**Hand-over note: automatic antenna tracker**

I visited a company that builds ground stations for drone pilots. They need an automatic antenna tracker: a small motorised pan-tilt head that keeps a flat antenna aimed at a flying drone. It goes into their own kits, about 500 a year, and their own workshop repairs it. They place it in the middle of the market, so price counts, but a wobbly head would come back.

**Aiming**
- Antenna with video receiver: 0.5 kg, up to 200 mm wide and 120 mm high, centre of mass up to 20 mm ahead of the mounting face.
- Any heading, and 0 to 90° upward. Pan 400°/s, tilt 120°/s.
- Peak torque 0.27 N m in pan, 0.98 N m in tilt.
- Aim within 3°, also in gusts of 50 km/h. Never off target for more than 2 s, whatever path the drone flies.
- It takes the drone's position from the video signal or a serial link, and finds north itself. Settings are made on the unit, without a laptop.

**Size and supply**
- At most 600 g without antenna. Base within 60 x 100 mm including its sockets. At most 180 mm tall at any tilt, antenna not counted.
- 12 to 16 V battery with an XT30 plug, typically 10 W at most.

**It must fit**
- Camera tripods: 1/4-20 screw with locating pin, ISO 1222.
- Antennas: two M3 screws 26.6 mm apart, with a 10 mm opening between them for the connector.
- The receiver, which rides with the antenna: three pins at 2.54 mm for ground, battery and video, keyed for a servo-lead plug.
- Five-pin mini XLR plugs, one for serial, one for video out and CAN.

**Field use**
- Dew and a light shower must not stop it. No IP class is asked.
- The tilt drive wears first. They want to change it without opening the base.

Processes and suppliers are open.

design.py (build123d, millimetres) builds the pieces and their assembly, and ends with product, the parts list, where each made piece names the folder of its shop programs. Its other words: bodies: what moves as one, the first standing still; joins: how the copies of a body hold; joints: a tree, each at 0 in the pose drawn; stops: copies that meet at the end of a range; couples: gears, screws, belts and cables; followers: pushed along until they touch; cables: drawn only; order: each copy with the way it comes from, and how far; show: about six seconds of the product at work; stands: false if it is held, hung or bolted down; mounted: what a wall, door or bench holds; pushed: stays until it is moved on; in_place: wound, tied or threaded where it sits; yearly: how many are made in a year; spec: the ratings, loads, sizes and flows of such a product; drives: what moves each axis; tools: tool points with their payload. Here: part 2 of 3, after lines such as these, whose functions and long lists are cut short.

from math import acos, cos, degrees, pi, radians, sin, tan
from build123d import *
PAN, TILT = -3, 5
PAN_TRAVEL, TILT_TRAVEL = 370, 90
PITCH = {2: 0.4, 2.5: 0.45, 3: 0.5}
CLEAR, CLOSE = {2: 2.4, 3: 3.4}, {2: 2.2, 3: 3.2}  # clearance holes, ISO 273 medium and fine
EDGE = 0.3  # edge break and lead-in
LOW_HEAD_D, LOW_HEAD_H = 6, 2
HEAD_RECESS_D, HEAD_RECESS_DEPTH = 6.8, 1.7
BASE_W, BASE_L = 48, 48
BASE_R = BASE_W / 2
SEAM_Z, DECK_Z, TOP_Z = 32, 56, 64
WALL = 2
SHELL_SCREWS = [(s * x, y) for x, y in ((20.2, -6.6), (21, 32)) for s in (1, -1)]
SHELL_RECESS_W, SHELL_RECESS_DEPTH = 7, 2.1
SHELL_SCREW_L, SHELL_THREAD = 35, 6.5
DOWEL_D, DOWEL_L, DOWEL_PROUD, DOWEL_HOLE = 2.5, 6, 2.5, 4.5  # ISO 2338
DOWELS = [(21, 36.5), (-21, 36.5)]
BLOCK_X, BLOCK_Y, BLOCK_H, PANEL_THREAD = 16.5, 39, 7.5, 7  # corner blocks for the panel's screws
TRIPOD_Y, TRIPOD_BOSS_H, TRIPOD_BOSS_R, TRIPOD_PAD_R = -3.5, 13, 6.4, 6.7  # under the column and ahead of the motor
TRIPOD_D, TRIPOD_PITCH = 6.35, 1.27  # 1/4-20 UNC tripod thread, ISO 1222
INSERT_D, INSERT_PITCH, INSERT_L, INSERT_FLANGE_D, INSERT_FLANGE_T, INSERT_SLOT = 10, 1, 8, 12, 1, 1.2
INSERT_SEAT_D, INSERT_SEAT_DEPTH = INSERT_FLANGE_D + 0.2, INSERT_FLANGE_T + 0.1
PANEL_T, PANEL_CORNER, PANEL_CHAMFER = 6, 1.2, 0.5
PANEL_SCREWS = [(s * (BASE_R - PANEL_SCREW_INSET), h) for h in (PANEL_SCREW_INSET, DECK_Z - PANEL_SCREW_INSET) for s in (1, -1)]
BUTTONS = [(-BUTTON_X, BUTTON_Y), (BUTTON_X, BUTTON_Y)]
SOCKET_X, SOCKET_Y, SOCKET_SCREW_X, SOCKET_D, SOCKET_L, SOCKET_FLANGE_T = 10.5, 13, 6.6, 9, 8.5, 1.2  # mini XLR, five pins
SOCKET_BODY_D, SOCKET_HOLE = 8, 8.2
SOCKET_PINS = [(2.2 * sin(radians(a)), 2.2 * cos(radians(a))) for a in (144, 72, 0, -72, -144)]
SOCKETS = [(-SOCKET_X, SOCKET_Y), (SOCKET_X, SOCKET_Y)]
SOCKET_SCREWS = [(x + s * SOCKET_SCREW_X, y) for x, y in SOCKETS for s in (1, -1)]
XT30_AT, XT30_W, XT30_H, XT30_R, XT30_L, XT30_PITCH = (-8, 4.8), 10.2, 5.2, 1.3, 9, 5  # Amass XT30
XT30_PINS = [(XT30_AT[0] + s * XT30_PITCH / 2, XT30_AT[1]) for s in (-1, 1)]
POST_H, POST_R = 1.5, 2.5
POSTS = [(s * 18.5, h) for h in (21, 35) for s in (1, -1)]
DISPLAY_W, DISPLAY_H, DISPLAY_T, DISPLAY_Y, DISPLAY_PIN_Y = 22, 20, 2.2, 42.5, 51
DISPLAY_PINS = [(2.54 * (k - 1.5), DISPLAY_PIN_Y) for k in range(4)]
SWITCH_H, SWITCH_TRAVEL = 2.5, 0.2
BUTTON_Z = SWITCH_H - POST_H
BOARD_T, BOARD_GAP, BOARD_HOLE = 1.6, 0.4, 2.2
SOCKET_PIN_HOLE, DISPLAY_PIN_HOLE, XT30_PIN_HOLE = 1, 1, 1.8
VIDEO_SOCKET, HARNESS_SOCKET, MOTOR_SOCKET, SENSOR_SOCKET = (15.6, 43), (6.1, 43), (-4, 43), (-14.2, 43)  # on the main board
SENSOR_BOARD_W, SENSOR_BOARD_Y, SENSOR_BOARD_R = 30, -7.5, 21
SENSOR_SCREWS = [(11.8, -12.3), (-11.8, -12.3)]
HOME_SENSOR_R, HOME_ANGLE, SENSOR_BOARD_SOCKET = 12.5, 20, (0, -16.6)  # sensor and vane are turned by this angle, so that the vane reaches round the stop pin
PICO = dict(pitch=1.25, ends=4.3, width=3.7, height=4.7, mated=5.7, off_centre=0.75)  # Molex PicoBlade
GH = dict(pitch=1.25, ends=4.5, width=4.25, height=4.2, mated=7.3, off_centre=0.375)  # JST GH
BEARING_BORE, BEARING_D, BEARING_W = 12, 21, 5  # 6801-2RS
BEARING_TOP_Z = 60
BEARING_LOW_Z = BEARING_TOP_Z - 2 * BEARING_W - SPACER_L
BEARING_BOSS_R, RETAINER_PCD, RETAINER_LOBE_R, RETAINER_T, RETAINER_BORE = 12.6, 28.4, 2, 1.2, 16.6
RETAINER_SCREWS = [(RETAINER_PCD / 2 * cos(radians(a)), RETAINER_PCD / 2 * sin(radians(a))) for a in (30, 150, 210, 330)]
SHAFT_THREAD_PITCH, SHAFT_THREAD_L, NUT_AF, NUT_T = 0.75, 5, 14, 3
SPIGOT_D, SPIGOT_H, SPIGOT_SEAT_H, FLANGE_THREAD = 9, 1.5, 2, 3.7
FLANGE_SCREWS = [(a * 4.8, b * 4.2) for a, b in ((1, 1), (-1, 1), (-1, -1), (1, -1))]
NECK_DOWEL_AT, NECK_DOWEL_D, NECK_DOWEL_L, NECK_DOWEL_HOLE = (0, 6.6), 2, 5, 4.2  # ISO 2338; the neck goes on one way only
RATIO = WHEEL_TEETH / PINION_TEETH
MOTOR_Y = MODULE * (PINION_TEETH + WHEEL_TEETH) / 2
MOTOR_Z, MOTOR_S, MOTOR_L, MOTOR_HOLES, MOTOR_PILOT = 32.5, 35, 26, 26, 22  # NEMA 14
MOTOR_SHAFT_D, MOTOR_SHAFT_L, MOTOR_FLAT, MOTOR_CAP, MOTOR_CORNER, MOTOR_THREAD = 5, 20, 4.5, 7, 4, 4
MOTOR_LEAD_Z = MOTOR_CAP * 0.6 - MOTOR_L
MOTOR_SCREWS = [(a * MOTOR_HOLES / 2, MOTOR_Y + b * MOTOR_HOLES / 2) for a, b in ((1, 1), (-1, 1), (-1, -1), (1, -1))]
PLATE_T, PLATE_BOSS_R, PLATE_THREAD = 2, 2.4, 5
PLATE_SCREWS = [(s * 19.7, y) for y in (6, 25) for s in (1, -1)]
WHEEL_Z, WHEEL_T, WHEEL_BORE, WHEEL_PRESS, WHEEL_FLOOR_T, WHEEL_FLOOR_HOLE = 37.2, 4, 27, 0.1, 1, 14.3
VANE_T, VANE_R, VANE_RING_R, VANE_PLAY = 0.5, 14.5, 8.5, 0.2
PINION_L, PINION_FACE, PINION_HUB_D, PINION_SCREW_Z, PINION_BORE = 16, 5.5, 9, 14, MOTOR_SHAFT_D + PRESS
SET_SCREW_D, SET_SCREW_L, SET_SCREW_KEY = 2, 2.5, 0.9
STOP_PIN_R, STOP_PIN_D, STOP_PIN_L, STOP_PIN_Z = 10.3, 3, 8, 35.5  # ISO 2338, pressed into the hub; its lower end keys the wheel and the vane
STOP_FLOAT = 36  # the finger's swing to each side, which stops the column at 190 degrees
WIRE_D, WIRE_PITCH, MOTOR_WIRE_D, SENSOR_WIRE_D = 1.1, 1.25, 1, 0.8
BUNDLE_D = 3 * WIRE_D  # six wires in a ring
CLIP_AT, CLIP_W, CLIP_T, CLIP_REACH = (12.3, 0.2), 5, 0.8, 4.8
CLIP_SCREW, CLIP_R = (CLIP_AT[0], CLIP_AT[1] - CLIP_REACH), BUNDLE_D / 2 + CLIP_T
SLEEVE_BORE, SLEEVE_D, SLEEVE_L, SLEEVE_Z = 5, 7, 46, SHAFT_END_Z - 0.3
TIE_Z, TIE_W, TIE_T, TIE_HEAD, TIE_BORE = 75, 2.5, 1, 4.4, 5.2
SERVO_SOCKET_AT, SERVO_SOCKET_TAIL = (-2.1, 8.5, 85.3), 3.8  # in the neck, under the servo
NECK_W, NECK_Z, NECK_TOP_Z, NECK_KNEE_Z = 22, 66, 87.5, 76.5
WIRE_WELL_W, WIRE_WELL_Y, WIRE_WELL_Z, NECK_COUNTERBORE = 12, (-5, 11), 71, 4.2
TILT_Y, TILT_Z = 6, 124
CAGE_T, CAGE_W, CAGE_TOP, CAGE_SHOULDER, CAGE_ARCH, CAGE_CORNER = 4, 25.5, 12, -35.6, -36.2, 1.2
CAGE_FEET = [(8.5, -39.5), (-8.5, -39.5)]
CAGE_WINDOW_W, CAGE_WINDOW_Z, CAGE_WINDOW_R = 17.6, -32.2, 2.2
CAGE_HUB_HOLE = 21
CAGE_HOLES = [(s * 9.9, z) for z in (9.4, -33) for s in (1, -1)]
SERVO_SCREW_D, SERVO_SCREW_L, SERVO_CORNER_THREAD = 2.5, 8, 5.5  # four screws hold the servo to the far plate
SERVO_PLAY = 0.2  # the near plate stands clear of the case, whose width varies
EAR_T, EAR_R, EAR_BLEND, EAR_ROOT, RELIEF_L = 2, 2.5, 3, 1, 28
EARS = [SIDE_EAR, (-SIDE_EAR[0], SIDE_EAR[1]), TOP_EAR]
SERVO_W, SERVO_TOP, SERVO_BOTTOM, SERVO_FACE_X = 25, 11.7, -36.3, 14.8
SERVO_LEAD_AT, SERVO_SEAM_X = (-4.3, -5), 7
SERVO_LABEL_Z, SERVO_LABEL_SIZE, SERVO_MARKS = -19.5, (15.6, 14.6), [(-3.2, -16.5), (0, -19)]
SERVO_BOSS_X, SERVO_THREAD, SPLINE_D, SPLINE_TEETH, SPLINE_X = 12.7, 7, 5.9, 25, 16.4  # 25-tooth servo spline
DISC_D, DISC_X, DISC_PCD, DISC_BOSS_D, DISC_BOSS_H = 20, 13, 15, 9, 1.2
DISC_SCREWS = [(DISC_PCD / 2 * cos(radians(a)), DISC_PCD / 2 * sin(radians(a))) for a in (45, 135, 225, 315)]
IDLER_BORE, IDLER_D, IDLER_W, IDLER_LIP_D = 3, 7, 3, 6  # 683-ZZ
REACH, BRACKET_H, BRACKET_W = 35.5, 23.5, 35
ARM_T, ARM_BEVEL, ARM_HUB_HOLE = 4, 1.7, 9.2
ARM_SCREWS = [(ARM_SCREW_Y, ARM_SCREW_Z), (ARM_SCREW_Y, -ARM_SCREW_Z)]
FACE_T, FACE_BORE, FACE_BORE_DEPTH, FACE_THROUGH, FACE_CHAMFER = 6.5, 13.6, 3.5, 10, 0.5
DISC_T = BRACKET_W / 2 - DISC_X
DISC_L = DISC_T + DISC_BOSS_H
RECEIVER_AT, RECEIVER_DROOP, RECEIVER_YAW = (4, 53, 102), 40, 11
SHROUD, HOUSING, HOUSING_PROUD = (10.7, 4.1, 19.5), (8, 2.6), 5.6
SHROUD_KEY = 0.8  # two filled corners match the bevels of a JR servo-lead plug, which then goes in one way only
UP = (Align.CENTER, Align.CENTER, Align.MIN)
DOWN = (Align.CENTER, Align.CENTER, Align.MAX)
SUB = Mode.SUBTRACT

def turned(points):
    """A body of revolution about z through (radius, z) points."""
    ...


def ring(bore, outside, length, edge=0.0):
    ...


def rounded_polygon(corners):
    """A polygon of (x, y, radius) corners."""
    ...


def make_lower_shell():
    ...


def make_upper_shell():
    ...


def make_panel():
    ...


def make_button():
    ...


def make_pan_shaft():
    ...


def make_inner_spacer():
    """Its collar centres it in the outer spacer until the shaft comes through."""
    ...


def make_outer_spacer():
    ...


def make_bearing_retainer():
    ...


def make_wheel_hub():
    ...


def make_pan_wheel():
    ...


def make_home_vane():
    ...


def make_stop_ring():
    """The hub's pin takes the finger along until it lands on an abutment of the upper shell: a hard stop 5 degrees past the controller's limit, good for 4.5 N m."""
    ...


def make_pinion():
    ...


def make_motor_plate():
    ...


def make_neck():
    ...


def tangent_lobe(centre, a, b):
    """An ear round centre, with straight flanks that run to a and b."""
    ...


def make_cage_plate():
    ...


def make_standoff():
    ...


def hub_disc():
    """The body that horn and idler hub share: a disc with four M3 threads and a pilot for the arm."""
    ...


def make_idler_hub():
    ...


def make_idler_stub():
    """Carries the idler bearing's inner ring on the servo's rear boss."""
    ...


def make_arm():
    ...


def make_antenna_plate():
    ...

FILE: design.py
# ================================================================ Boards

def main_board_outline():
    """The main board stands behind the panel: x as in the product, y up; its parts face the motor."""
    w, low, high = BASE_R - WALL - BOARD_GAP, WALL + BOARD_GAP, DECK_Z - WALL - BOARD_GAP
    neck, notch = BLOCK_X - BOARD_GAP, BLOCK_H + BOARD_GAP
    half = [(neck, low, 1), (neck, notch, 1), (w, notch, 1), (w, DECK_Z - notch, 1), (neck, DECK_Z - notch, 1), (neck, high, 1)]
    return rounded_polygon([*half, *[(-x, y, r) for x, y, r in half[::-1]]])


def make_main_board():
    with BuildPart() as board:
        extrude(main_board_outline(), amount=BOARD_T, dir=(0, 0, 1))
        socket_pins = [(x + u, y + v) for x, y in SOCKETS for u, v in SOCKET_PINS]
        for spots, d in ((POSTS, BOARD_HOLE), (socket_pins, SOCKET_PIN_HOLE), (DISPLAY_PINS, DISPLAY_PIN_HOLE), (XT30_PINS, XT30_PIN_HOLE)):
            with Locations(*[(-x, y) for x, y in spots]):
                Hole(d / 2)
    return board.part


def sensor_board_outline():
    with BuildSketch(mode=Mode.PRIVATE) as outline:
        Circle(SENSOR_BOARD_R)
        with Locations((0, SENSOR_BOARD_Y)):
            Rectangle(SENSOR_BOARD_W, SENSOR_BOARD_R, align=(Align.CENTER, Align.MAX), mode=Mode.INTERSECT)
        fillet(outline.vertices(), 1)
    return outline.sketch


def make_sensor_board():
    with BuildPart() as board:
        extrude(sensor_board_outline(), amount=BOARD_T, dir=(0, 0, 1))
        with Locations(*SENSOR_SCREWS):
            Hole(BOARD_HOLE / 2)
    return board.part


# ================================================================ Bought parts

def screw(size, length, head_d, head_h, key, dome=False):
    """A socket screw; the face that bears is z = 0."""
    r, head, tip = size / 2, head_d / 2, 0.12 * size
    with BuildPart() as part:
        with BuildSketch(Plane.XZ):
            with BuildLine():
                rim = (head, 0.25) if dome else (head, head_h - 0.1 * size)
                crown = (0.66 * key, head_h) if dome else (head - 0.1 * size, head_h)
                Polyline(crown, (0, head_h), (0, -length), (r - tip, -length), (r, tip - length), (r, 0), (head, 0), rim)
                if dome:
                    RadiusArc(rim, crown, -0.6 * head_d)
                else:
                    Line(rim, crown)
            make_face()
        revolve(axis=Axis.Z)
        with BuildSketch(Plane.XY.offset(head_h)):
            RegularPolygon(key / 2, 6, major_radius=False)
        extrude(amount=-0.65 * head_h, mode=SUB)
    return part.part


def make_cap_screw(size, length):  # ISO 4762
    return screw(size, length, *{2: (3.8, 2, 1.5), 3: (5.5, 3, 2.5)}[size])


def make_button_screw(size, length):  # ISO 7380
    return screw(size, length, *{2: (4, 1.3, 1.3), 2.5: (4.7, 1.4, 1.5), 3: (5.7, 1.65, 2)}[size], dome=True)


def make_low_screw(length, head_d=LOW_HEAD_D):
    return screw(3, length, head_d, LOW_HEAD_H, 2)


def make_pan_head_screw(length):  # ISO 7045, M2
    with BuildPart() as part:
        add(turned([(0, -length), (0.75, -length), (1, 0.25 - length), (1, 0), (2, 0), (2, 0.7), (1.7, 1.25), (1.2, 1.6), (0, 1.6)]))
        with Locations(Pos(0, 0, 1.6), Location((0, 0, 1.6), (0, 0, 90))):
            Box(2, 0.5, 1, align=DOWN, mode=SUB)
    return part.part


def make_set_screw():  # ISO 4026
    r = SET_SCREW_D / 2
    with BuildPart() as part:
        add(turned([(0, -SET_SCREW_L), (r / 2, -SET_SCREW_L), (r, r / 2 - SET_SCREW_L), (r, 0), (0, 0)]))
        with BuildSketch():
            RegularPolygon(SET_SCREW_KEY / 2, 6, major_radius=False)
        extrude(amount=-0.8, mode=SUB)
    return part.part


def make_dowel(d, length):  # ISO 2338
    r = d / 2
    return turned([(0, 0), (r - 0.2, 0), (r, 0.2), (r, length - 0.2), (r - 0.2, length), (0, length)])


def make_shaft_nut():
    with BuildPart() as nut:
        with BuildSketch():
            RegularPolygon(NUT_AF / 2, 6, major_radius=False)
            Circle(BEARING_BORE / 2, mode=SUB)
        extrude(amount=NUT_T)
    return nut.part


def make_inner_ring(bore, outside, width):
    return ring(bore, bore + 0.32 * (outside - bore), width)


def make_outer_ring(bore, outside, width):
    """With its two seals or shields, which lie a little below its faces."""
    gap, land, r = (bore + 0.32 * (outside - bore)) / 2 + 0.1, (outside - 0.25 * (outside - bore)) / 2, outside / 2
    return turned([(gap, 0.3), (land, 0.3), (land, 0), (r, 0), (r, width), (land, width), (land, width - 0.3), (gap, width - 0.3)])


def make_tripod_insert():
    """It is driven in by its slot until the flange seats; z = 0 is the flange's outer face."""
    bore, r, flange = TRIPOD_D / 2, INSERT_D / 2, INSERT_FLANGE_D / 2
    with BuildPart() as insert:
        add(turned([(bore + EDGE, 0), (flange, 0), (flange, INSERT_FLANGE_T), (r, INSERT_FLANGE_T), (r, INSERT_L - EDGE), (r - EDGE, INSERT_L), (bore, INSERT_L), (bore, EDGE)]))
        Box(INSERT_FLANGE_D, INSERT_SLOT, 0.8 * INSERT_FLANGE_T, align=UP, mode=SUB)
    return insert.part


def make_motor_stator():
    with BuildPart() as motor:
        with BuildSketch() as section:
            Rectangle(MOTOR_S, MOTOR_S)
            chamfer(section.vertices(), MOTOR_CORNER)
        extrude(amount=-MOTOR_L)
        Cylinder(MOTOR_PILOT / 2, PLATE_T, align=UP)
        with Locations((0, 0, PLATE_T)):
            Cylinder(MOTOR_SHAFT_D / 2 + 0.05, MOTOR_L, align=DOWN, mode=SUB)
        with GridLocations(MOTOR_HOLES, MOTOR_HOLES, 2, 2):
            Cylinder(3 / 2, MOTOR_THREAD, align=DOWN, mode=SUB)
        with Locations((0, MOTOR_S / 2, MOTOR_LEAD_Z)):
            Box(4, 6, 5.4, mode=SUB)  # where the leads come out
    return motor.part


def make_motor_rotor():
    r = MOTOR_SHAFT_D / 2
    with BuildPart() as rotor:
        add(turned([(0, 3 - MOTOR_L), (r, 3 - MOTOR_L), (r, MOTOR_SHAFT_L - EDGE), (r - EDGE, MOTOR_SHAFT_L), (0, MOTOR_SHAFT_L)]))
        with Locations((MOTOR_FLAT - r, 0, MOTOR_SHAFT_L)):
            Box(r, MOTOR_SHAFT_D, 10, align=(Align.MIN, Align.CENTER, Align.MAX), mode=SUB)
    return rotor.part


def make_servo_case():
    """A two-shaft robot servo: x and y as on the cage plates, z along its output, with the idler side up."""
    half, face = NECK_W / 2, SERVO_FACE_X
    with BuildPart() as case:
        with BuildSketch(mode=Mode.PRIVATE) as body:
            with Locations((0, (SERVO_TOP + SERVO_BOTTOM) / 2)):
                RectangleRounded(SERVO_W, SERVO_TOP - SERVO_BOTTOM, 1.5)
        extrude(body.sketch, amount=-half)
        extrude(body.sketch, amount=half - SERVO_PLAY)
        with BuildSketch(mode=Mode.PRIVATE) as raised:  # these faces stand in the plates' windows, which place the servo for its screws
            with Locations((0, CAGE_WINDOW_Z + 0.1)):
                RectangleRounded(CAGE_WINDOW_W - 0.2, -CAGE_WINDOW_Z - 5, CAGE_WINDOW_R, align=(Align.CENTER, Align.MIN))
            Circle(CAGE_HUB_HOLE / 2, mode=SUB)
            with Locations(*CAGE_HOLES[2:]):
                Circle(4, mode=SUB)
        extrude(raised.sketch, amount=face, both=True)
        Cylinder(6, 2 * SERVO_BOSS_X)
        with BuildSketch(Plane.XY.offset(SERVO_SEAM_X), Plane.XY.offset(-SERVO_SEAM_X)):  # seams between the three parts of the case
            with Locations((0, (SERVO_TOP + SERVO_BOTTOM) / 2)):
                Rectangle(SERVO_W + 1, SERVO_TOP - SERVO_BOTTOM + 1)
                RectangleRounded(SERVO_W - 0.4, SERVO_TOP - SERVO_BOTTOM - 0.4, 1.3, mode=SUB)
        extrude(amount=0.15, both=True, mode=SUB)
        with Locations((0, SERVO_LABEL_Z, face), (0, SERVO_LABEL_Z, -face)):
            Box(*SERVO_LABEL_SIZE, 0.5, mode=SUB)  # label recesses
        with Locations(*[(x, y, face) for x, y in SERVO_MARKS]):
            Cylinder(0.7, 1, mode=SUB)  # gate marks
        with Locations(*[(x, y, s * half) for x, y in CAGE_HOLES for s in (1, -1)]):
            Cylinder(SERVO_SCREW_D / 2, 2 * SERVO_CORNER_THREAD, mode=SUB)  # brass inserts for mounting, from either side
        with Locations((0, 0, SERVO_BOSS_X)):
            Cylinder(3 / 2, SERVO_THREAD, align=DOWN, mode=SUB)
        with Locations((0, 0, -SERVO_BOSS_X)):
            Cylinder(SPLINE_D / 2 + 0.05, 6, align=UP, mode=SUB)
        with Locations((SERVO_W / 2, SERVO_LEAD_AT[1], SERVO_LEAD_AT[0])):
            Box(5, 7, 4.4, mode=SUB)  # where the lead comes out
    return case.part


def spline_outline(play=0.0):
    with BuildSketch(mode=Mode.PRIVATE) as spline:
        radii = (SPLINE_D / 2 + play, SPLINE_D / 2 + play - 0.25)
        Polygon(*[(radii[k % 2] * cos(k * pi / SPLINE_TEETH), radii[k % 2] * sin(k * pi / SPLINE_TEETH)) for k in range(2 * SPLINE_TEETH)], align=None)
    return spline.sketch


def make_servo_output():
    """z = 0 is the horn's inner face."""
    with BuildPart() as output:
        extrude(spline_outline(), amount=SPLINE_X - DISC_X, dir=(0, 0, 1))
        Cylinder(SPLINE_D / 2, 6, align=DOWN)
        with Locations((0, 0, SPLINE_X - DISC_X)):
            Cylinder(3 / 2, SERVO_THREAD, align=DOWN, mode=SUB)
    return output.part


def make_horn():
    with BuildPart() as horn:
        add(hub_disc())
        extrude(spline_outline(0.01), amount=SPLINE_X - DISC_X, dir=(0, 0, 1), mode=SUB)
        Hole(CLOSE[3] / 2)
    return horn.part


def make_display():
    """z = 0 is the back of the module; its glass stands just clear of the floor of the panel's pocket."""
    with BuildPart() as display:
        with Locations((0, DISPLAY_Y)):
            Box(DISPLAY_W, DISPLAY_H, DISPLAY_T, align=UP)
        with Locations((0, DISPLAY_PIN_Y)):
            Box(4 * 2.54, 2.5, POST_H, align=DOWN)
        with Locations(*DISPLAY_PINS):
            Cylinder(0.4, POST_H + BOARD_T + 1, align=DOWN)
    return display.part


def make_round_socket():
    """Flanged five-pin mini XLR for a board; z = 0 is the panel's face."""
    r, back = SOCKET_D / 2, PANEL_T + POST_H
    with BuildPart() as socket:
        with BuildSketch():
            Circle(r + 0.5)
            for side in (1, -1):
                add(tangent_lobe((side * SOCKET_SCREW_X, 0), (side * 2, -r), (side * 2, r)))
            with Locations((SOCKET_SCREW_X, 0), (-SOCKET_SCREW_X, 0)):
                Circle(CLOSE[2] / 2, mode=SUB)
        extrude(amount=SOCKET_FLANGE_T)
        add(turned([(0, -back), (SOCKET_BODY_D / 2, -back), (SOCKET_BODY_D / 2, 0), (r, 0), (r, SOCKET_L - EDGE), (r - EDGE, SOCKET_L), (r - 1, SOCKET_L), (r - 1, 2), (0, 2)]))
        with Locations((0, 1.2 - r, 2)):
            Box(1.4, 1.2, SOCKET_L - 3, align=UP)  # key
        with Locations(*[(x, y, -back - BOARD_T - 1) for x, y in SOCKET_PINS]):
            Cylinder(0.4, BOARD_T + back + SOCKET_L - 0.5, align=UP)
    return socket.part


def make_power_socket():
    """XT30 for a board; z = 0 is its back."""
    with BuildPart() as socket:
        with BuildSketch():
            RectangleRounded(XT30_W, XT30_H, XT30_R)
        extrude(amount=XT30_L)
        w, h = XT30_W / 2 - 0.6, XT30_H / 2 - 0.6
        with BuildSketch(Plane.XY.offset(XT30_L)):
            Polygon((-w, -h), (w - 1.2, -h), (w, 1.2 - h), (w, h - 1.2), (w - 1.2, h), (-w, h), align=None)
        extrude(amount=-5.5, mode=SUB)
        with GridLocations(XT30_PITCH, 0, 2, 1):
            Cylinder(1, XT30_L - 0.8, align=UP)
            Cylinder(0.8, BOARD_T + 1, align=DOWN)
    return socket.part


def make_switch_body():
    with BuildPart() as body:
        Box(4.2, 3.2, 1.8, align=UP)
        with Locations((0, 0, 1.8)):
            Cylinder(1.15, 0.6 + SWITCH_TRAVEL, align=DOWN, mode=SUB)
    return body.part


def make_switch_plunger():
    with BuildPart() as plunger:
        with Locations((0, 0, SWITCH_H)):
            Cylinder(1.1, SWITCH_H - 1.2, align=DOWN)
    return plunger.part


def plug_section(kind, ways, play=0.0):
    """A plug's body, with the rib that keys it."""
    with BuildSketch(mode=Mode.PRIVATE) as section:
        Rectangle((ways - 1) * kind["pitch"] + 2.4 + play, kind["width"] - 1.4 + play)
        Rectangle(2 + play, kind["width"] / 2 + play, align=(Align.CENTER, Align.MIN))
    return section.sketch


def make_header(kind, ways, tail=0.0):
    """For a board, or with a tail that holds the crimps, for a lead."""
    with BuildPart() as header:
        with Locations((0, 0, -tail)):
            Box((ways - 1) * kind["pitch"] + kind["ends"], kind["width"], kind["height"] + tail, align=UP)
        extrude(Plane.XY.offset(1.2) * plug_section(kind, ways, -0.04), amount=kind["height"], dir=(0, 0, 1), mode=SUB)
    return header.part


def make_plug(kind, ways):
    with BuildPart() as plug:
        extrude(Plane.XY.offset(1.2) * plug_section(kind, ways), amount=kind["mated"] - 1.2, dir=(0, 0, 1))
    return plug.part


def make_receiver_socket():
    """The lead comes in at -z."""
    width, thick, length = SHROUD
    with BuildPart() as socket:
        Box(width, thick, length, align=UP)
        Box(*HOUSING, HOUSING_PROUD, align=DOWN)
        with BuildSketch(Plane.XY.offset(length)) as mouth:
            Rectangle(HOUSING[0] + 0.3, HOUSING[1] + 0.3)
            chamfer(mouth.vertices().group_by(Axis.Y)[0], SHROUD_KEY)
        extrude(amount=-10, mode=SUB)
        with Locations(*[(k * 2.54, 0, length - 10) for k in (-1, 0, 1)]):
            Box(0.64, 0.64, 6, align=UP)
        with Locations(*[(k * 2.54, 0, -HOUSING_PROUD) for k in (-1, 0, 1)]):
            Box(1.9, 1.9, 3, align=UP, mode=SUB)
    return socket.part


def make_harness_sleeve():
    """Lines the pan shaft, so that the twisting wires touch no metal edge. The tie draws its top in on the wires."""
    low, high, flare = TIE_Z - SLEEVE_Z - TIE_W / 2, TIE_Z - SLEEVE_Z + TIE_W / 2, 2.2
    wall = lambda free, tied: [(free / 2, 0), (free / 2, low - flare), (tied / 2, low), (tied / 2, high), (free / 2, high + flare), (free / 2, SLEEVE_L)]
    return turned([*wall(SLEEVE_D, TIE_BORE), *wall(SLEEVE_BORE, BUNDLE_D)[::-1]])


def make_cable_tie():
    """Drawn tight, it shuts the sleeve on the wires, so that neither twist nor pull passes it."""
    r = TIE_BORE / 2
    with BuildPart() as tie:
        Cylinder(r + TIE_T, TIE_W)
        with Locations((0, r + (TIE_T + TIE_HEAD) / 2)):
            Box(TIE_HEAD, TIE_HEAD, TIE_HEAD)
        Hole(r)
    return tie.part


def make_cable_clip():
    """A P-clip for 3 mm, which its screw draws shut on the thicker bundle. Its legs lie under z = 0, and the harness runs along x."""
    with BuildPart() as clip:
        with BuildSketch(Plane.YZ):
            Rectangle(CLIP_REACH + 2.2, 2 * CLIP_T, align=Align.MAX)
            with Locations((0, -CLIP_R)):
                Circle(CLIP_R)
                Circle(BUNDLE_D / 2, mode=SUB)
        extrude(amount=CLIP_W / 2, both=True)
        with Locations((0, -CLIP_REACH)):
            Hole(CLOSE[2] / 2)
    return clip.part


# ================================================================ Places

COLUMN = Rot(0, 0, PAN)
CAGE = COLUMN * Pos(0, TILT_Y, TILT_Z)
BRACKET = CAGE * Rot(-TILT, 0, 0)
WHEEL = COLUMN * Rot(0, 0, 90)
MOTOR = Pos(0, MOTOR_Y, MOTOR_Z)
ROTOR = MOTOR * Rot(0, 0, 90 - PAN * RATIO)
PINION = ROTOR * Pos(0, 0, MOTOR_SHAFT_L - PINION_L)
PANEL = Location(Plane((0, BASE_L, 0), x_dir=(-1, 0, 0), z_dir=(0, 1, 0)))
MAIN_BOARD = Location(Plane((0, BASE_L - POST_H, 0), x_dir=(1, 0, 0), z_dir=(0, -1, 0)))
SENSOR_BOARD = Pos(0, 0, MOTOR_Z - BOARD_T)
FLIP = Rot(180, 0, 0)
RECEIVER = COLUMN * Pos(RECEIVER_AT) * Rot(0, 0, RECEIVER_YAW) * Rot(-90 - RECEIVER_DROOP, 0, 0)
VIDEO_HEADER, HARNESS_HEADER, MOTOR_HEADER, SENSOR_HEADER = (MAIN_BOARD * Pos(*at, BOARD_T) for at in (VIDEO_SOCKET, HARNESS_SOCKET, MOTOR_SOCKET, SENSOR_SOCKET))
SERVO_SOCKET = COLUMN * Location(Plane(SERVO_SOCKET_AT, x_dir=(-1, 0, 0), z_dir=(0, 1, 0)))
SENSOR_BOARD_HEADER = SENSOR_BOARD * Pos(*SENSOR_BOARD_SOCKET) * FLIP
NEAR, FAR = 1, -1


def side(way, x):
    """A plane at x from the middle on the near or far side, with z outward and y up."""
    return Location(Plane((way * x, 0, 0), x_dir=(0, way, 0), z_dir=(way, 0, 0)))


def arm_side(way, x):
    """The same, with x toward the rear on both sides."""
    return Location(Plane((way * x, 0, 0), x_dir=(0, 1, 0), z_dir=(way, 0, 0)))


if __name__ == "__main__":
    cage_plate, standoff, arm, button, dowel, round_socket = make_cage_plate(), make_standoff(), make_arm(), make_button(), make_dowel(DOWEL_D, DOWEL_L), make_round_socket()
    pan_inner, pan_outer = make_inner_ring(BEARING_BORE, BEARING_D, BEARING_W), make_outer_ring(BEARING_BORE, BEARING_D, BEARING_W)
    switch_body, switch_plunger, sensor_header, sensor_plug = make_switch_body(), make_switch_plunger(), make_header(GH, 5), make_plug(GH, 5)
    shell_screw, panel_screw, arm_screw = make_low_screw(SHELL_SCREW_L, 5.5), make_low_screw(10), make_low_screw(8)
    button_m3x5, button_m3x8, button_m2x6 = make_button_screw(3, 5), make_button_screw(3, 8), make_button_screw(2, 6)
    cap_m2x4, cap_m2x5, cap_m2x6, cap_m2x8, pan_m2x5 = make_cap_screw(2, 4), make_cap_screw(2, 5), make_cap_screw(2, 6), make_cap_screw(2, 8), make_pan_head_screw(5)
    servo_screw = make_button_screw(SERVO_SCREW_D, SERVO_SCREW_L)
    bearing_places = [Pos(0, 0, BEARING_TOP_Z - BEARING_W), Pos(0, 0, BEARING_LOW_Z)]
    idler_bearing = arm_side(NEAR, DISC_X + DISC_L - IDLER_W)
    assembly = Compound(children=[
        Location() * make_lower_shell(),  # Lower shell-1
        Location() * make_upper_shell(),  # Upper shell-1
        Pos(0, TRIPOD_Y, INSERT_SEAT_DEPTH - INSERT_FLANGE_T) * make_tripod_insert(),  # Tripod insert-1
        *[Pos(x, y, SEAM_Z + DOWEL_PROUD - DOWEL_L) * dowel for x, y in DOWELS],  # Shell dowel
        *[Pos(x, y, SHELL_RECESS_DEPTH) * FLIP * shell_screw for x, y in SHELL_SCREWS],  # Shell screw
        PANEL * make_panel(),  # Panel-1
        *[PANEL * Pos(x, y, PANEL_T - HEAD_RECESS_DEPTH) * panel_screw for x, y in PANEL_SCREWS],  # Panel screw
        *[PANEL * Pos(x, y, BUTTON_Z) * button for x, y in BUTTONS],  # Button
        *[PANEL * Pos(x, y, -POST_H) * switch_body for x, y in BUTTONS],  # Switch body
        *[PANEL * Pos(x, y, -POST_H) * switch_plunger for x, y in BUTTONS],  # Switch plunger
        PANEL * make_display(),  # Display-1
        *[PANEL * Pos(x, y, PANEL_T) * round_socket for x, y in SOCKETS],  # Round socket
        *[PANEL * Pos(x, y, PANEL_T + SOCKET_FLANGE_T) * pan_m2x5 for x, y in SOCKET_SCREWS],  # Socket screw
        PANEL * Pos(*XT30_AT, -POST_H) * make_power_socket(),  # Power socket-1
        MAIN_BOARD * make_main_board(),  # Main board-1
        *[MAIN_BOARD * Pos(x, y, BOARD_T) * cap_m2x5 for x, y in POSTS],  # Board screw
        HARNESS_HEADER * make_header(PICO, 3),  # Harness header-1
        HARNESS_HEADER * make_plug(PICO, 3),  # Harness plug-1
        VIDEO_HEADER * make_header(GH, 3),  # Video header-1
        VIDEO_HEADER * make_plug(GH, 3),  # Video plug-1
        MOTOR_HEADER * make_header(GH, 4),  # Motor header-1
        MOTOR_HEADER * make_plug(GH, 4),  # Motor plug-1
        *[place * sensor_header for place in (SENSOR_HEADER, SENSOR_BOARD_HEADER)],  # Sensor header
        *[place * sensor_plug for place in (SENSOR_HEADER, SENSOR_BOARD_HEADER)],  # Sensor plug
        SENSOR_BOARD * make_sensor_board(),  # Sensor board-1
        *[SENSOR_BOARD * Pos(x, y) * FLIP * cap_m2x4 for x, y in SENSOR_SCREWS],  # Sensor screw
        Pos(0, 0, MOTOR_Z) * make_motor_plate(),  # Motor plate-1
        *[Pos(x, y, MOTOR_Z) * FLIP * cap_m2x6 for x, y in PLATE_SCREWS],  # Plate screw
        MOTOR * make_motor_stator(),  # Pan motor stator-1
        ROTOR * make_motor_rotor(),  # Pan motor rotor-1
        *[Pos(x, y, MOTOR_Z + PLATE_T) * button_m3x5 for x, y in MOTOR_SCREWS],  # Motor screw
        PINION * make_pinion(),  # Pinion-1
        PINION * Location((MOTOR_FLAT - MOTOR_SHAFT_D / 2 + SET_SCREW_L, 0, PINION_SCREW_Z), (0, 90, 0)) * make_set_screw(),  # Set screw-1
        Pos(*CLIP_AT, MOTOR_Z) * make_cable_clip(),  # Cable clip-1
        Pos(*CLIP_SCREW, MOTOR_Z - 2 * CLIP_T) * FLIP * cap_m2x4,  # Clip screw-1
        *[place * pan_outer for place in bearing_places],  # Pan bearing outer ring
        *[place * pan_inner for place in bearing_places],  # Pan bearing inner ring
        Pos(0, 0, BEARING_LOW_Z + BEARING_W) * make_outer_spacer(),  # Outer spacer-1
        Pos(0, 0, BEARING_LOW_Z + BEARING_W) * make_inner_spacer(),  # Inner spacer-1
        Pos(0, 0, BEARING_LOW_Z - RETAINER_T) * make_bearing_retainer(),  # Bearing retainer-1
        *[Pos(x, y, BEARING_LOW_Z - RETAINER_T) * FLIP * cap_m2x5 for x, y in RETAINER_SCREWS],  # Retainer screw
        COLUMN * make_pan_shaft(),  # Pan shaft-1
        WHEEL * Pos(0, 0, WHEEL_Z) * make_wheel_hub(),  # Wheel hub-1
        WHEEL * Pos(0, 0, WHEEL_Z - VANE_T) * make_home_vane(),  # Home vane-1
        WHEEL * Pos(0, 0, WHEEL_Z) * make_pan_wheel(),  # Pan wheel-1
        WHEEL * Pos(STOP_PIN_R, 0, STOP_PIN_Z) * make_dowel(STOP_PIN_D, STOP_PIN_L),  # Stop pin-1
        Location((0, 0, WHEEL_Z + WHEEL_T + 0.05), (0, 0, -90)) * make_stop_ring(),  # Stop ring-1
        COLUMN * Pos(0, 0, WHEEL_Z - VANE_T - NUT_T) * make_shaft_nut(),  # Shaft nut-1
        COLUMN * Pos(*NECK_DOWEL_AT, NECK_Z + SPIGOT_H - NECK_DOWEL_L) * make_dowel(NECK_DOWEL_D, NECK_DOWEL_L),  # Neck dowel-1
        COLUMN * make_neck(),  # Neck-1
        *[COLUMN * Pos(x, y, WIRE_WELL_Z) * cap_m2x8 for x, y in FLANGE_SCREWS],  # Neck screw
        Pos(0, 0, SLEEVE_Z) * make_harness_sleeve(),  # Harness sleeve-1
        COLUMN * Pos(0, 0, TIE_Z) * make_cable_tie(),  # Cable tie-1
        SERVO_SOCKET * make_header(PICO, 3, SERVO_SOCKET_TAIL),  # Servo socket-1
        SERVO_SOCKET * make_plug(PICO, 3),  # Servo plug-1
        *[CAGE * side(way, NECK_W / 2) * cage_plate for way in (NEAR, FAR)],  # Cage plate
        *[CAGE * side(way, NECK_W / 2 + CAGE_T) * Pos(*at) * button_m3x8 for way in (NEAR, FAR) for at in CAGE_FEET],  # Cage screw
        *[CAGE * side(NEAR, -NECK_W / 2) * Pos(*at) * standoff for at in EARS],  # Standoff
        *[CAGE * side(way, NECK_W / 2 + EAR_T) * Pos(*at) * button_m2x6 for way in (NEAR, FAR) for at in EARS],  # Standoff screw
        CAGE * side(NEAR, 0) * make_servo_case(),  # Servo case-1
        *[CAGE * side(FAR, NECK_W / 2 + CAGE_T) * Pos(*at) * servo_screw for at in CAGE_HOLES],  # Servo screw
        BRACKET * arm_side(FAR, DISC_X) * make_servo_output(),  # Servo output-1
        BRACKET * arm_side(FAR, DISC_X) * make_horn(),  # Horn-1
        BRACKET * arm_side(FAR, DISC_X + DISC_L) * make_cap_screw(3, 8),  # Horn screw-1
        CAGE * side(NEAR, SERVO_BOSS_X) * make_idler_stub(),  # Idler stub-1
        BRACKET * arm_side(NEAR, DISC_X) * make_idler_hub(),  # Idler hub-1
        BRACKET * idler_bearing * make_outer_ring(IDLER_BORE, IDLER_D, IDLER_W),  # Idler bearing outer ring-1
        CAGE * idler_bearing * make_inner_ring(IDLER_BORE, IDLER_D, IDLER_W),  # Idler bearing inner ring-1
        CAGE * side(NEAR, DISC_X + DISC_L) * make_cap_screw(3, 12),  # Idler screw-1
        *[BRACKET * arm_side(way, BRACKET_W / 2) * arm for way in (NEAR, FAR)],  # Arm
        *[BRACKET * arm_side(way, BRACKET_W / 2 + ARM_T) * Pos(*at) * button_m3x8 for way in (NEAR, FAR) for at in DISC_SCREWS],  # Hub screw
        BRACKET * Location((0, FACE_T - REACH, 0), (90, 0, 0)) * make_antenna_plate(),  # Antenna plate-1
        *[BRACKET * arm_side(way, BRACKET_W / 2 + ARM_T - HEAD_RECESS_DEPTH) * Pos(*at) * arm_screw for way in (NEAR, FAR) for at in ARM_SCREWS],  # Arm screw
        RECEIVER * make_receiver_socket(),  # Receiver socket-1
    ])


# ================================================================ Product

def point(place, *at):
    return [round(v, 3) for v in (place * Pos(*at)).position]


def heading(place, *way):
    return [round(v, 5) for v in ((place * Pos(*way)).position - place.position).normalized()]

def copies(name, count, first=1):
    return [f"{name}-{k}" for k in range(first, first + count)]


def made(folder, material, finish):
    return {"folder": folder, "material": material, "finish": finish}


def special_screw(name, size, length, grams):
    return {"bought": name, "material": "stainless steel 304", "finish": "stainless steel", "grams": grams, "threads": [{"male": True, "d": size, "pitch": PITCH[size], "from": [0, 0, 0], "to": [0, 0, -length]}]}


def standard(name):
    return {"bought": name, "material": "stainless steel 304", "finish": "stainless steel"}


def plastic(name, finish, grams):
    return {"bought": name, "material": "PA6", "finish": finish, "grams": grams}


def female(size, start, end, pitch=None):
    return {"male": False, "d": size, "pitch": pitch or PITCH[size], "from": list(start), "to": list(end)}


def put(names, way, travel, place=Location()):
    return {"put": [names] if isinstance(names, str) else names, "from": heading(place, *way), "travel": travel}


def lead(route, d=WIRE_D, finishes=("#a02a2c plastic", "#c0302e plastic", "#c8482e plastic")):
    """Wires side by side along (body, place, point, direction, across) stations; a further vector lifts the middle wire out of the row."""
    def wire(k):
        return [[body, point(place, *(Vector(at) + (Vector(across) * k if k else Vector(*lift)))), heading(place, *way)] for body, place, at, way, across, *lift in route]
    return [{"d": d, "finish": finish, "through": wire(k - (len(finishes) - 1) / 2)} for k, finish in enumerate(finishes)]


def bundled(route, across, lay, s):
    """One half of the ring of six wires along (body, point, direction) stations; the ring turns by lay from each to the next."""
    stations, across, before = [], Vector(across).normalized(), Vector(route[0][2])
    for body, at, way in route:
        way = Vector(way).normalized()
        if before.cross(way).length > 0.01:
            across = across.rotate(Axis((0, 0, 0), before.cross(way)), before.get_angle(way))
        apart = way.cross(across) * (s * WIRE_D / 2)
        stations.append((body, COLUMN if body == "column" else Location(), Vector(at) + apart, way, across * (WIRE_D * cos(radians(30))), apart))
        across, before = across.rotate(Axis((0, 0, 0), way), lay), way
    return stations


def harness(s):
    """Down past the motor plate, through the service loop beside the motor and the clip, round the nose, and up the pan shaft; s picks one of the two leads."""
    (x, y), z = CLIP_AT, MOTOR_Z - CLIP_R
    loop = [((19.2, 16, 37), (0.35, -0.15, -1)), ((CHANNEL_X, 16, 30), (0, 0.1, -1)), ((CHANNEL_X, 19, 12), (0, 0, -1)), ((CHANNEL_X, 12, 5), (0, -1, 0)), ((CHANNEL_X, 4.5, 12), (0, -0.15, 1)),
            ((CHANNEL_X, 1, 25), (0, -0.15, 1)), ((x + CLIP_W / 2, y, z), (-1, 0, 0)), ((x - CLIP_W / 2, y, z), (-1, 0, 0)), ((4.6, -0.3, 24.6), (0, -0.15, -1)), ((9, -4.5, 17), (0.7, -1, -0.4)),
            ((7, -12.5, 16), (-1, -0.5, 0)), ((-1.5, -8.5, 16.5), (-0.3, 1, 0.2)), ((0, 0, 26), (0, 0, 1))]
    shaft = [((0, 0, height), (0, 0, 1)) for height in (SLEEVE_Z + 10, SLEEVE_Z + 25, TIE_Z - TIE_W, TIE_Z + TIE_W)]
    return bundled([*[("base", *station) for station in loop], *[("column", *station) for station in shaft]], (0, 1, 0.15), LAY, s)


def behind_servo(x):
    """Out of the neck's notch and up between the servo and the rear standoff."""
    return [("column", COLUMN, at, way, (-WIRE_PITCH, 0, 0)) for at, way in (((x, 15.2, SERVO_SOCKET_AT[2]), (0, 1, 0)), ((x, BEHIND_SERVO, 89.5), (0, 0, 1)), ((x, BEHIND_SERVO, 104), (0, 0, 1)))]


def in_base(*stations):
    return [("base", Location(), *station) for station in stations]


LAY, RECEIVER_LEAD_X = -5.5, 3.15
BEHIND_SERVO, BEHIND_MOTOR = TILT_Y + SERVO_W / 2 + 0.75, MOTOR_Y + MOTOR_S / 2 + 1.3
CHANNEL_X = (MOTOR_S / 2 + BASE_R - WALL) / 2  # between the motor and the shell's wall
SERVO_FEED = [("base", HARNESS_HEADER, (0, 0, PICO["mated"]), (0, 0, 1), (PICO["pitch"], 0, 0)),
              *in_base(((9.5, 27, 43), (0.5, -1, 0), (1.1, 0.55, 0)), ((14.2, 19, 41.5), (1, -0.9, -0.4), (0.8, 0.9, 0))), *harness(-1),
              ("column", COLUMN, (-1, 0.7, 81.3), (-0.35, 0.05, 1), (-1.05, 0, -0.35), (0, 0.15, 0)), ("column", SERVO_SOCKET, (0, 0, -SERVO_SOCKET_TAIL), (0, 0, 1), (PICO["pitch"], 0, 0))]
SERVO_LEAD = [("column", SERVO_SOCKET, (0, 0, PICO["mated"]), (0, 0, 1), (PICO["pitch"], 0, 0)), *behind_servo(SERVO_SOCKET_AT[0]),
              ("column", COLUMN, (SERVO_LEAD_AT[0], BEHIND_SERVO + 0.3, TILT_Z + SERVO_LEAD_AT[1] - 5), (0, 0, 1), (-WIRE_PITCH, 0, 0)),
              ("column", COLUMN, (SERVO_LEAD_AT[0], TILT_Y + SERVO_W / 2 - 2.5, TILT_Z + SERVO_LEAD_AT[1] + 1), (0, -1, 0.5), (-WIRE_PITCH, 0, 0))]
RECEIVER_LEAD = [("base", VIDEO_HEADER, (0, 0, GH["mated"]), (0, 0, 1), (GH["pitch"], 0, 0)),
                 *in_base(((14, 27, 44.5), (0, -1, 0), (WIRE_PITCH, 0, 0)), ((16, 19, 43), (0.8, -1, -0.6), (0.8, 0.9, 0))), *harness(1),
                 ("column", COLUMN, (RECEIVER_LEAD_X, 3.3, SERVO_SOCKET_AT[2] - 0.5), (0.1, 1, 0.25), (-WIRE_PITCH, 0, 0)), *behind_servo(RECEIVER_LEAD_X),
                 ("column", COLUMN, (4, 29, 112), (0, 1, 0), (-WIRE_PITCH, 0, 0)), ("column", COLUMN, (4.6, 41, 108.8), (0, 1, -0.35), (-1.6, 0, 0)),
                 ("column", RECEIVER, (0, 0, 2.5 - HOUSING_PROUD), (0, 0, 1), (-2.54, 0, 0))]
MOTOR_LEAD = [("base", MOTOR, (0, MOTOR_S / 2 - 3, MOTOR_LEAD_Z), (0, 1, 0), (0, 0, WIRE_PITCH)),
              *in_base(((-4.3, BEHIND_MOTOR, MOTOR_Z + MOTOR_LEAD_Z), (-1, 0, 0), (0, 0, WIRE_PITCH)), ((-9, BEHIND_MOTOR, MOTOR_Z + MOTOR_LEAD_Z), (-1, 0, 0), (0, 0, WIRE_PITCH)),
                       ((-15, BEHIND_MOTOR, 16.7), (0, 0, 1), (WIRE_PITCH, 0, 0)), ((-9.5, BEHIND_MOTOR, 22.4), (1, 0, 0), (0, 0, -WIRE_PITCH)),
                       *[((MOTOR_SOCKET[0], BEHIND_MOTOR - back, z), way, (WIRE_PITCH, 0, 0))
                         for back, z, way in ((0, 28, (0, 0, 1)), (0, 31.5, (0, 0, 1)), (4.2, 35.7, (0, -1, 0)), (7.8, 39.4, (0, 0, 1)), (4.2, MOTOR_SOCKET[1], (0, 1, 0)))]),
              ("base", MOTOR_HEADER, (0, 0, GH["mated"]), (0, 0, -1), (GH["pitch"], 0, 0))]
SENSOR_LEAD = [("base", SENSOR_BOARD_HEADER, (0, 0, GH["mated"]), (0, 0, 1), (GH["pitch"], 0, 0)),
               *in_base(((-9, -14, 14), (-1, 0.7, -0.8), (0.7, 0.3, -0.55)), ((-16.5, -1, 7.5), (-0.4, 1, -0.25), (0.2, -0.15, -0.9)), ((-CHANNEL_X, 15, 4.8), (0, 1, 0), (0, 0, -0.9)),
                        ((-CHANNEL_X, 22.5, 12.5), (0, 0, 1), (0, 0.9, 0)), ((-CHANNEL_X, 16, 33.5), (0, -0.1, 1), (0, 0.9, 0)), ((-15, 19.5, 43), (0.6, 0.8, 0.4), (0.1, 0.35, -0.85)),
                        ((-14, 28, 44), (0, 1, -0.1), (0.85, -0.05, -0.5))),
               ("base", SENSOR_HEADER, (0, 0, GH["mated"]), (0, 0, -1), (GH["pitch"], 0, 0))]

ALUMINIUM, SILVER, GREY = "aluminium 6061-T6", "aluminium", "#6f7877 anodised aluminium"
STEPPER = "NEMA stepper motor 14, 35 x 26, D shaft 5 x 20, 1.8 deg, 0.8 A, 0.1 N m"
SERVO = "two-shaft digital robot servo 48 x 25 x 30, metal gears, 25-tooth spline, M2.5 inserts at its corners, 6 V 2 A, 0.98 N m, 120 deg/s"
SWITCH = "tactile switch 4.2 x 3.2 x 2.5, surface mount, 4 N, spring return"
PAN_RANGE = [-PAN_TRAVEL / 2 - PAN, PAN_TRAVEL / 2 - PAN]
BELOW, ABOVE, BEHIND, AHEAD, NEAR_SIDE, FAR_SIDE = (0, 0, -1), (0, 0, 1), (0, 1, 0), (0, -1, 0), (1, 0, 0), (-1, 0, 0)

product = {
    "name": "Automatic antenna tracker, pan and tilt",
    "yearly": 500,
    "pieces": {
        "Lower shell": made("lower_shell", ALUMINIUM, "#1d1e22 anodised aluminium"),
        "Upper shell": made("upper_shell", ALUMINIUM, SILVER),
        "Panel": made("panel", ALUMINIUM, SILVER),
        "Button": made("button", "brass C360", "brass"),
        "Main board": made("main_board", "FR4", "green plastic"),
        "Sensor board": made("sensor_board", "FR4", "green plastic"),
        "Motor plate": made("motor_plate", "aluminium 5052-H32", SILVER),
        "Pinion": made("pinion", "brass C360", "brass"),
        "Pan wheel": made("pan_wheel", "acetal (POM)", "black plastic"),
        "Wheel hub": made("wheel_hub", ALUMINIUM, SILVER),
        "Home vane": made("home_vane", "stainless steel 304", "stainless steel"),
        "Stop ring": made("stop_ring", "phosphor bronze", "bronze"),
        "Pan shaft": made("pan_shaft", "aluminium 7075-T6", SILVER),
        "Inner spacer": made("inner_spacer", ALUMINIUM, SILVER),
        "Outer spacer": made("outer_spacer", ALUMINIUM, SILVER),
        "Bearing retainer": made("bearing_retainer", "aluminium 5052-H32", SILVER),
        "Neck": made("neck", ALUMINIUM, SILVER),
        "Cage plate": made("cage_plate", ALUMINIUM, GREY),
        "Standoff": made("standoff", ALUMINIUM, SILVER),
        "Idler hub": made("idler_hub", ALUMINIUM, GREY),
        "Idler stub": made("idler_stub", ALUMINIUM, SILVER),
        "Arm": made("arm", ALUMINIUM, GREY),
        "Antenna plate": made("antenna_plate", ALUMINIUM, GREY),
        "Pan motor stator": {"bought": STEPPER, "material": "laminated steel", "finish": "black paint", "grams": 112,
                             "threads": [female(3, (x, y - MOTOR_Y, 0), (x, y - MOTOR_Y, -MOTOR_THREAD)) for x, y in MOTOR_SCREWS]},
        "Pan motor rotor": {"bought": STEPPER, "material": "stainless steel 303", "finish": "ground steel", "grams": 8},
        "Servo case": {"bought": SERVO, "material": "PA6-GF30", "finish": "black plastic", "grams": 54,
                       "threads": [female(3, (0, 0, SERVO_BOSS_X), (0, 0, SERVO_BOSS_X - SERVO_THREAD)),
                                   *[female(SERVO_SCREW_D, (x, y, -NECK_W / 2), (x, y, SERVO_CORNER_THREAD - NECK_W / 2)) for x, y in CAGE_HOLES]]},
        "Servo output": {"bought": SERVO, "material": "brass", "finish": "brass", "grams": 2, "threads": [female(3, (0, 0, SPLINE_X - DISC_X), (0, 0, SPLINE_X - DISC_X - SERVO_THREAD))]},
        "Horn": {"bought": "servo disc horn 20, aluminium, 25-tooth spline, 4 x M3", "material": ALUMINIUM, "finish": GREY, "grams": 3.3, "threads": [female(3, (x, y, DISC_T), (x, y, 0)) for x, y in DISC_SCREWS]},
        "Pan bearing inner ring": {"bought": "BEARING 6801"},  # the 2RS kind, whose rubber seals keep rain and dew out
        "Pan bearing outer ring": {"bought": "BEARING 6801"},
        "Idler bearing inner ring": {"bought": "BEARING 683"},
        "Idler bearing outer ring": {"bought": "BEARING 683"},
        "Shaft nut": {"bought": "thin panel nut M12x0.75, hexagon 14, 3 thick, brass", "material": "brass", "finish": "nickel", "grams": 1.6,
                      "threads": [female(BEARING_BORE, (0, 0, 0), (0, 0, NUT_T), SHAFT_THREAD_PITCH)]},
        "Tripod insert": {"bought": "flanged, slotted threaded insert 1/4-20 UNC in M10x1, 8 long, A2", "material": "stainless steel 303", "finish": "stainless steel", "grams": 3,
                          "threads": [{**female(INSERT_D, (0, 0, INSERT_FLANGE_T), (0, 0, INSERT_L), INSERT_PITCH), "male": True}, female(TRIPOD_D, (0, 0, 0), (0, 0, INSERT_L), TRIPOD_PITCH)]},
        "Shell dowel": standard("ISO2338 2.5x6"),
        "Stop pin": standard("ISO2338 3x8"),
        "Neck dowel": standard("ISO2338 2x5"),
        "Shell screw": special_screw("low-head socket screw DIN 7984 M3x35, A2", 3, SHELL_SCREW_L, 1.9),
        "Panel screw": special_screw("low-head socket screw M3x10, head 6 x 2, A2", 3, 10, 0.85),
        "Arm screw": special_screw("low-head socket screw M3x8, head 6 x 2, A2", 3, 8, 0.75),
        "Standoff screw": special_screw("button head socket screw M2x6, A2", 2, 6, 0.2),
        "Set screw": special_screw("socket set screw ISO 4026 M2x2.5, A2", SET_SCREW_D, SET_SCREW_L, 0.04),
        "Socket screw": standard("ISO7045 M2x5"),
        "Board screw": standard("ISO4762 M2x5"),
        "Retainer screw": standard("ISO4762 M2x5"),
        "Sensor screw": standard("ISO4762 M2x4"),
        "Clip screw": standard("ISO4762 M2x4"),
        "Plate screw": standard("ISO4762 M2x6"),
        "Neck screw": standard("ISO4762 M2x8"),
        "Motor screw": standard("ISO7380 M3x5"),
        "Servo screw": standard("ISO7380 M2.5x8"),
        "Cage screw": standard("ISO7380 M3x8"),
        "Hub screw": standard("ISO7380 M3x8"),
        "Horn screw": standard("ISO4762 M3x8"),
        "Idler screw": standard("ISO4762 M3x12"),
        "Display": {"bought": "OLED module 0.66 inch, 64 x 48 dots, I2C, with cover glass, 3.3 V 20 mA", "material": "glass", "finish": "#07080a plastic", "grams": 2.5},
        "Round socket": {"bought": "mini XLR socket, 5 pins, flanged, for a board, 5 A", "material": "zinc", "finish": "nickel", "grams": 4},
        "Power socket": plastic("power connector XT30UPB-M, 15 A", "#e6a817 plastic", 0.9),
        "Switch body": plastic(SWITCH, "black plastic", 0.08),
        "Switch plunger": plastic(SWITCH, "grey plastic", 0.01),
        "Harness header": plastic("header Molex PicoBlade, 3 ways, surface mount, 2 A", "white plastic", 0.15),
        "Harness plug": plastic("crimp plug Molex PicoBlade, 3 ways, 2 A on 26 AWG", "white plastic", 0.08),
        "Servo socket": plastic("in-line crimp socket Molex PicoBlade, 3 ways, 2 A on 26 AWG", "white plastic", 0.15),
        "Servo plug": plastic("crimp plug Molex PicoBlade, 3 ways, 2 A on 26 AWG", "white plastic", 0.08),
        "Video header": plastic("header JST GH, 3 ways, surface mount, 1 A", "white plastic", 0.15),
        "Video plug": plastic("crimp plug JST GH, 3 ways, 1 A", "white plastic", 0.08),
        "Motor header": plastic("header JST GH, 4 ways, surface mount, 1 A", "white plastic", 0.2),
        "Motor plug": plastic("crimp plug JST GH, 4 ways, 1 A", "white plastic", 0.1),
        "Sensor header": plastic("header JST GH, 5 ways, surface mount, 1 A", "white plastic", 0.2),
        "Sensor plug": plastic("crimp plug JST GH, 5 ways, 1 A", "white plastic", 0.1),
        "Receiver socket": plastic("shrouded servo-lead plug, 3 pins at 2.54, 3 A", "black plastic", 0.9),
        "Harness sleeve": {"bought": "silicone tube 7 x 5, 46 long", "material": "silicone", "finish": "black rubber", "grams": 1.1},
        "Cable clip": plastic("nylon P-clip 3 mm, 5 wide, M2", "white plastic", 0.2),
        "Cable tie": plastic("cable tie 2.5 x 100, cut off", "black plastic", 0.1),
    },
    "bodies": {
        "base": ["Lower shell-1", "Upper shell-1"],
        "column": ["Pan shaft-1", *copies("Pan bearing inner ring", 2), "Inner spacer-1", "Wheel hub-1", "Home vane-1", "Pan wheel-1", "Stop pin-1", "Shaft nut-1", "Neck dowel-1", "Neck-1", *copies("Neck screw", 4),
                   *copies("Cage plate", 2), *copies("Cage screw", 4), *copies("Standoff", 3), *copies("Standoff screw", 6), "Servo case-1", "Idler stub-1", "Idler bearing inner ring-1",
                   "Idler screw-1", *copies("Servo screw", 4), "Servo socket-1", "Servo plug-1", "Receiver socket-1", "Harness sleeve-1", "Cable tie-1"],
        "bracket": ["Antenna plate-1", *copies("Arm", 2), *copies("Arm screw", 4), *copies("Hub screw", 8), "Horn-1", "Horn screw-1", "Servo output-1", "Idler hub-1", "Idler bearing outer ring-1"],
        "rotor": ["Pan motor rotor-1", "Pinion-1", "Set screw-1"],
        "stop ring": ["Stop ring-1"],
        "left button": ["Button-1", "Switch plunger-1"],
        "right button": ["Button-2", "Switch plunger-2"],
    },
    "joins": [
        *[[name, "Upper shell-1", "press"] for name in copies("Pan bearing outer ring", 2)],
        ["Pan wheel-1", "Wheel hub-1", "press"], ["Stop pin-1", "Wheel hub-1", "press"], ["Neck dowel-1", "Pan shaft-1", "press"],
        *[[name, "Lower shell-1", "press"] for name in copies("Shell dowel", 2)],
        *[[name, "Main board-1", "solder"] for name in ("Display-1", "Power socket-1", *copies("Round socket", 2), *copies("Switch body", 2), "Harness header-1", "Video header-1", "Motor header-1", "Sensor header-1")],
        ["Sensor header-2", "Sensor board-1", "solder"],
        *[[f"{name} plug-{k}", f"{name} header-{k}", "press"] for name, k in (("Harness", 1), ("Video", 1), ("Motor", 1), ("Sensor", 1), ("Sensor", 2))],  # the GH plugs also latch
        ["Servo plug-1", "Servo socket-1", "press"], ["Harness sleeve-1", "Pan shaft-1", "press"], ["Cable tie-1", "Harness sleeve-1", "tie"],
    ],
    "joints": [
        {"name": "pan", "type": "hinge", "on": "base", "moves": "column", "at": [0, 0, BEARING_TOP_Z], "axis": [0, 0, 1], "range": PAN_RANGE},
        {"name": "tilt", "type": "hinge", "on": "column", "moves": "bracket", "at": point(CAGE, 0, 0, 0), "axis": heading(CAGE, *FAR_SIDE), "range": [-TILT, TILT_TRAVEL - TILT]},
        {"name": "pan rotor", "type": "hinge", "on": "base", "moves": "rotor", "at": point(MOTOR, 0, 0, 0), "axis": [0, 0, 1]},
        {"name": "stop ring", "type": "hinge", "on": "base", "moves": "stop ring", "at": [0, 0, WHEEL_Z + WHEEL_T], "axis": [0, 0, 1], "range": [-STOP_FLOAT, STOP_FLOAT]},
        *[{"name": name, "type": "slide", "on": "base", "moves": name, "at": point(PANEL, *at, PANEL_T), "axis": [0, -1, 0], "range": [0, SWITCH_TRAVEL]}
          for name, at in zip(("left button", "right button"), BUTTONS)],
    ],
    "stops": [{"joint": "stop ring", "at": end, "between": ["Stop ring-1", "Upper shell-1"]} for end in (-STOP_FLOAT, STOP_FLOAT)],
    "couples": [{"follows": "pan rotor", "drive": "pan", "ratio": -RATIO, "between": ["Pinion-1", "Pan wheel-1"]}],
    "followers": [{"joint": "stop ring", "between": ["Stop ring-1", "Stop pin-1"], "pushed": True}],
    "drives": [
        {"joint": "pan", "by": ["Pan motor stator-1", "Pan motor rotor-1"], "rated": 0.15, "peak": 0.27, "speed": 400, "brake": False},
        {"joint": "tilt", "by": ["Servo case-1", "Servo output-1"], "rated": 0.33, "peak": 0.98, "speed": 120, "brake": False},
    ],
    "tools": [{"on": "Antenna plate-1", "at": point(BRACKET, 0, -REACH, 0), "payload_kg": 0.5}],
    # Rails, all on the main board:
    #   VBAT  12 to 16 V, 0.7 A while tracking and 2.2 A peak, from the XT30 through a 2 A resettable fuse and a series diode, with a suppressor; pulling the plug stops both drives
    #   +6V   3 A, TPS54302 from VBAT, for the servo;  +5V 150 mA from +6V, for the left round socket;  +3V3 150 mA from +6V, for the logic
    # Pan motor: TMC2209 on VBAT, motor header, four wires. Its serial line sets 0.6 A a phase both to track and to stand, which holds 0.3 N m at the column, and 0.8 A (0.4 N m) to swing round.
    #   No brake, no encoder: steps count from the home edge. The driver's DIAG output reports a stall to the controller, which then homes again.
    # Homing, at 0.4 A: the column turns the way that the vane shows. Within 10 degrees of a hard stop the vane shows the wrong way, and the column meets that stop with 0.2 N m;
    #   on DIAG, or after 190 degrees without an edge, it turns back, passes the vane's rear edge (which switches the other way) and stops on the home edge, whose offset is taught at the final test.
    # Tilt servo, 2 A at stall: a timer output, +6V and ground, with plus on the middle wire as on every servo lead; harness header, three wires through the pan shaft to the servo socket in the neck.
    # Video receiver, 0.3 A: ground, VBAT and video, with plus in the middle likewise; video header, three wires through the pan shaft to the receiver socket. A clamping 75 ohm buffer feeds the slicer and the right round socket.
    # Home sensor and compass: +3V3, ground, I2C and one input; sensor headers, five wires, pin 1 to pin 1.
    #   The compass is read only for calibration and when the home position is stored, with the rotor at the home edge, the driver off and the servo idle, so that their field is a fixed offset.
    # Display (I2C), buttons, round sockets (serial; video and CAN) and XT30 are soldered to the main board.
    # Motor and harness wires are 26 AWG; the harness's are high-flex, of 0.05 strands in silicone, and twist over the 100 mm between the cable tie and the clip.
    "cables": [*lead(SERVO_FEED), *lead(SERVO_LEAD), *lead(RECEIVER_LEAD), *lead(MOTOR_LEAD, MOTOR_WIRE_D, ["blue plastic"] * 4), *lead(SENSOR_LEAD, SENSOR_WIRE_D, ["grey plastic"] * 5)],
    "order": [
        {"put": ["Upper shell-1"]},
        put(["Pan bearing outer ring-1", "Pan bearing inner ring-1"], BELOW, 30),
        put("Outer spacer-1", BELOW, 25),
        put("Inner spacer-1", BELOW, 25),
        put(["Pan bearing outer ring-2", "Pan bearing inner ring-2"], BELOW, 20),
        put("Bearing retainer-1", BELOW, 15),
        put(copies("Retainer screw", 4), BELOW, 20),
        {"group": "shaft", "steps": [{"put": ["Pan shaft-1"]}, put("Neck dowel-1", ABOVE, 6)]},
        put("@shaft", ABOVE, 35),
        # A mandrel keeps the pin's two holes in line while the wheel is pressed on. The stop ring is greased and rides in on the hub, with its finger in sight beyond the wheel.
        {"group": "wheel", "steps": [{"put": ["Wheel hub-1"]}, put("Pan wheel-1", BELOW, 10), put("Stop pin-1", ABOVE, 10), put("Stop ring-1", ABOVE, 6)]},
        put("@wheel", BELOW, 15),
        put("Home vane-1", BELOW, 8),
        put("Shaft nut-1", BELOW, 8),
        {"group": "sensor", "steps": [{"put": ["Sensor board-1"]}, put("Sensor header-2", BELOW, 8), put("Sensor plug-2", BELOW, 8)]},
        {"group": "drive", "steps": [
            {"put": ["Pan motor stator-1", "Pan motor rotor-1"]}, put("Motor plate-1", ABOVE, 18), put(copies("Motor screw", 4), ABOVE, 10), put("Pinion-1", ABOVE, 20),
            put("Set screw-1", NEAR_SIDE, 6, ROTOR), put("@sensor", BELOW, 10), put(copies("Sensor screw", 2), BELOW, 8)]},
        {"put": ["@drive"], "path": [[0, 0, -3], [0, 1.5, 0], [0, 0, -22]]},  # the pinion's hub rises behind the wheel, then the teeth slide into mesh
        put(copies("Plate screw", 4), BELOW, 35),
        put("Neck-1", ABOVE, 6),
        put(copies("Neck screw", 4), ABOVE, 26),
        # The harness comes crimped, plugged and tested, with its sleeve tied on the wires. Its two small plugs drop through the open shaft one after the other, and the sleeve follows.
        {"group": "sleeve", "steps": [{"put": ["Harness sleeve-1"]}, {"put": ["Cable tie-1"], "in_place": "tied"}]},
        put("@sleeve", ABOVE, 58),
        put("Servo socket-1", ABOVE, 10),
        put("Receiver socket-1", BEHIND, 20),
        put("Cable clip-1", BELOW, 30),
        put("Clip screw-1", BELOW, 30),
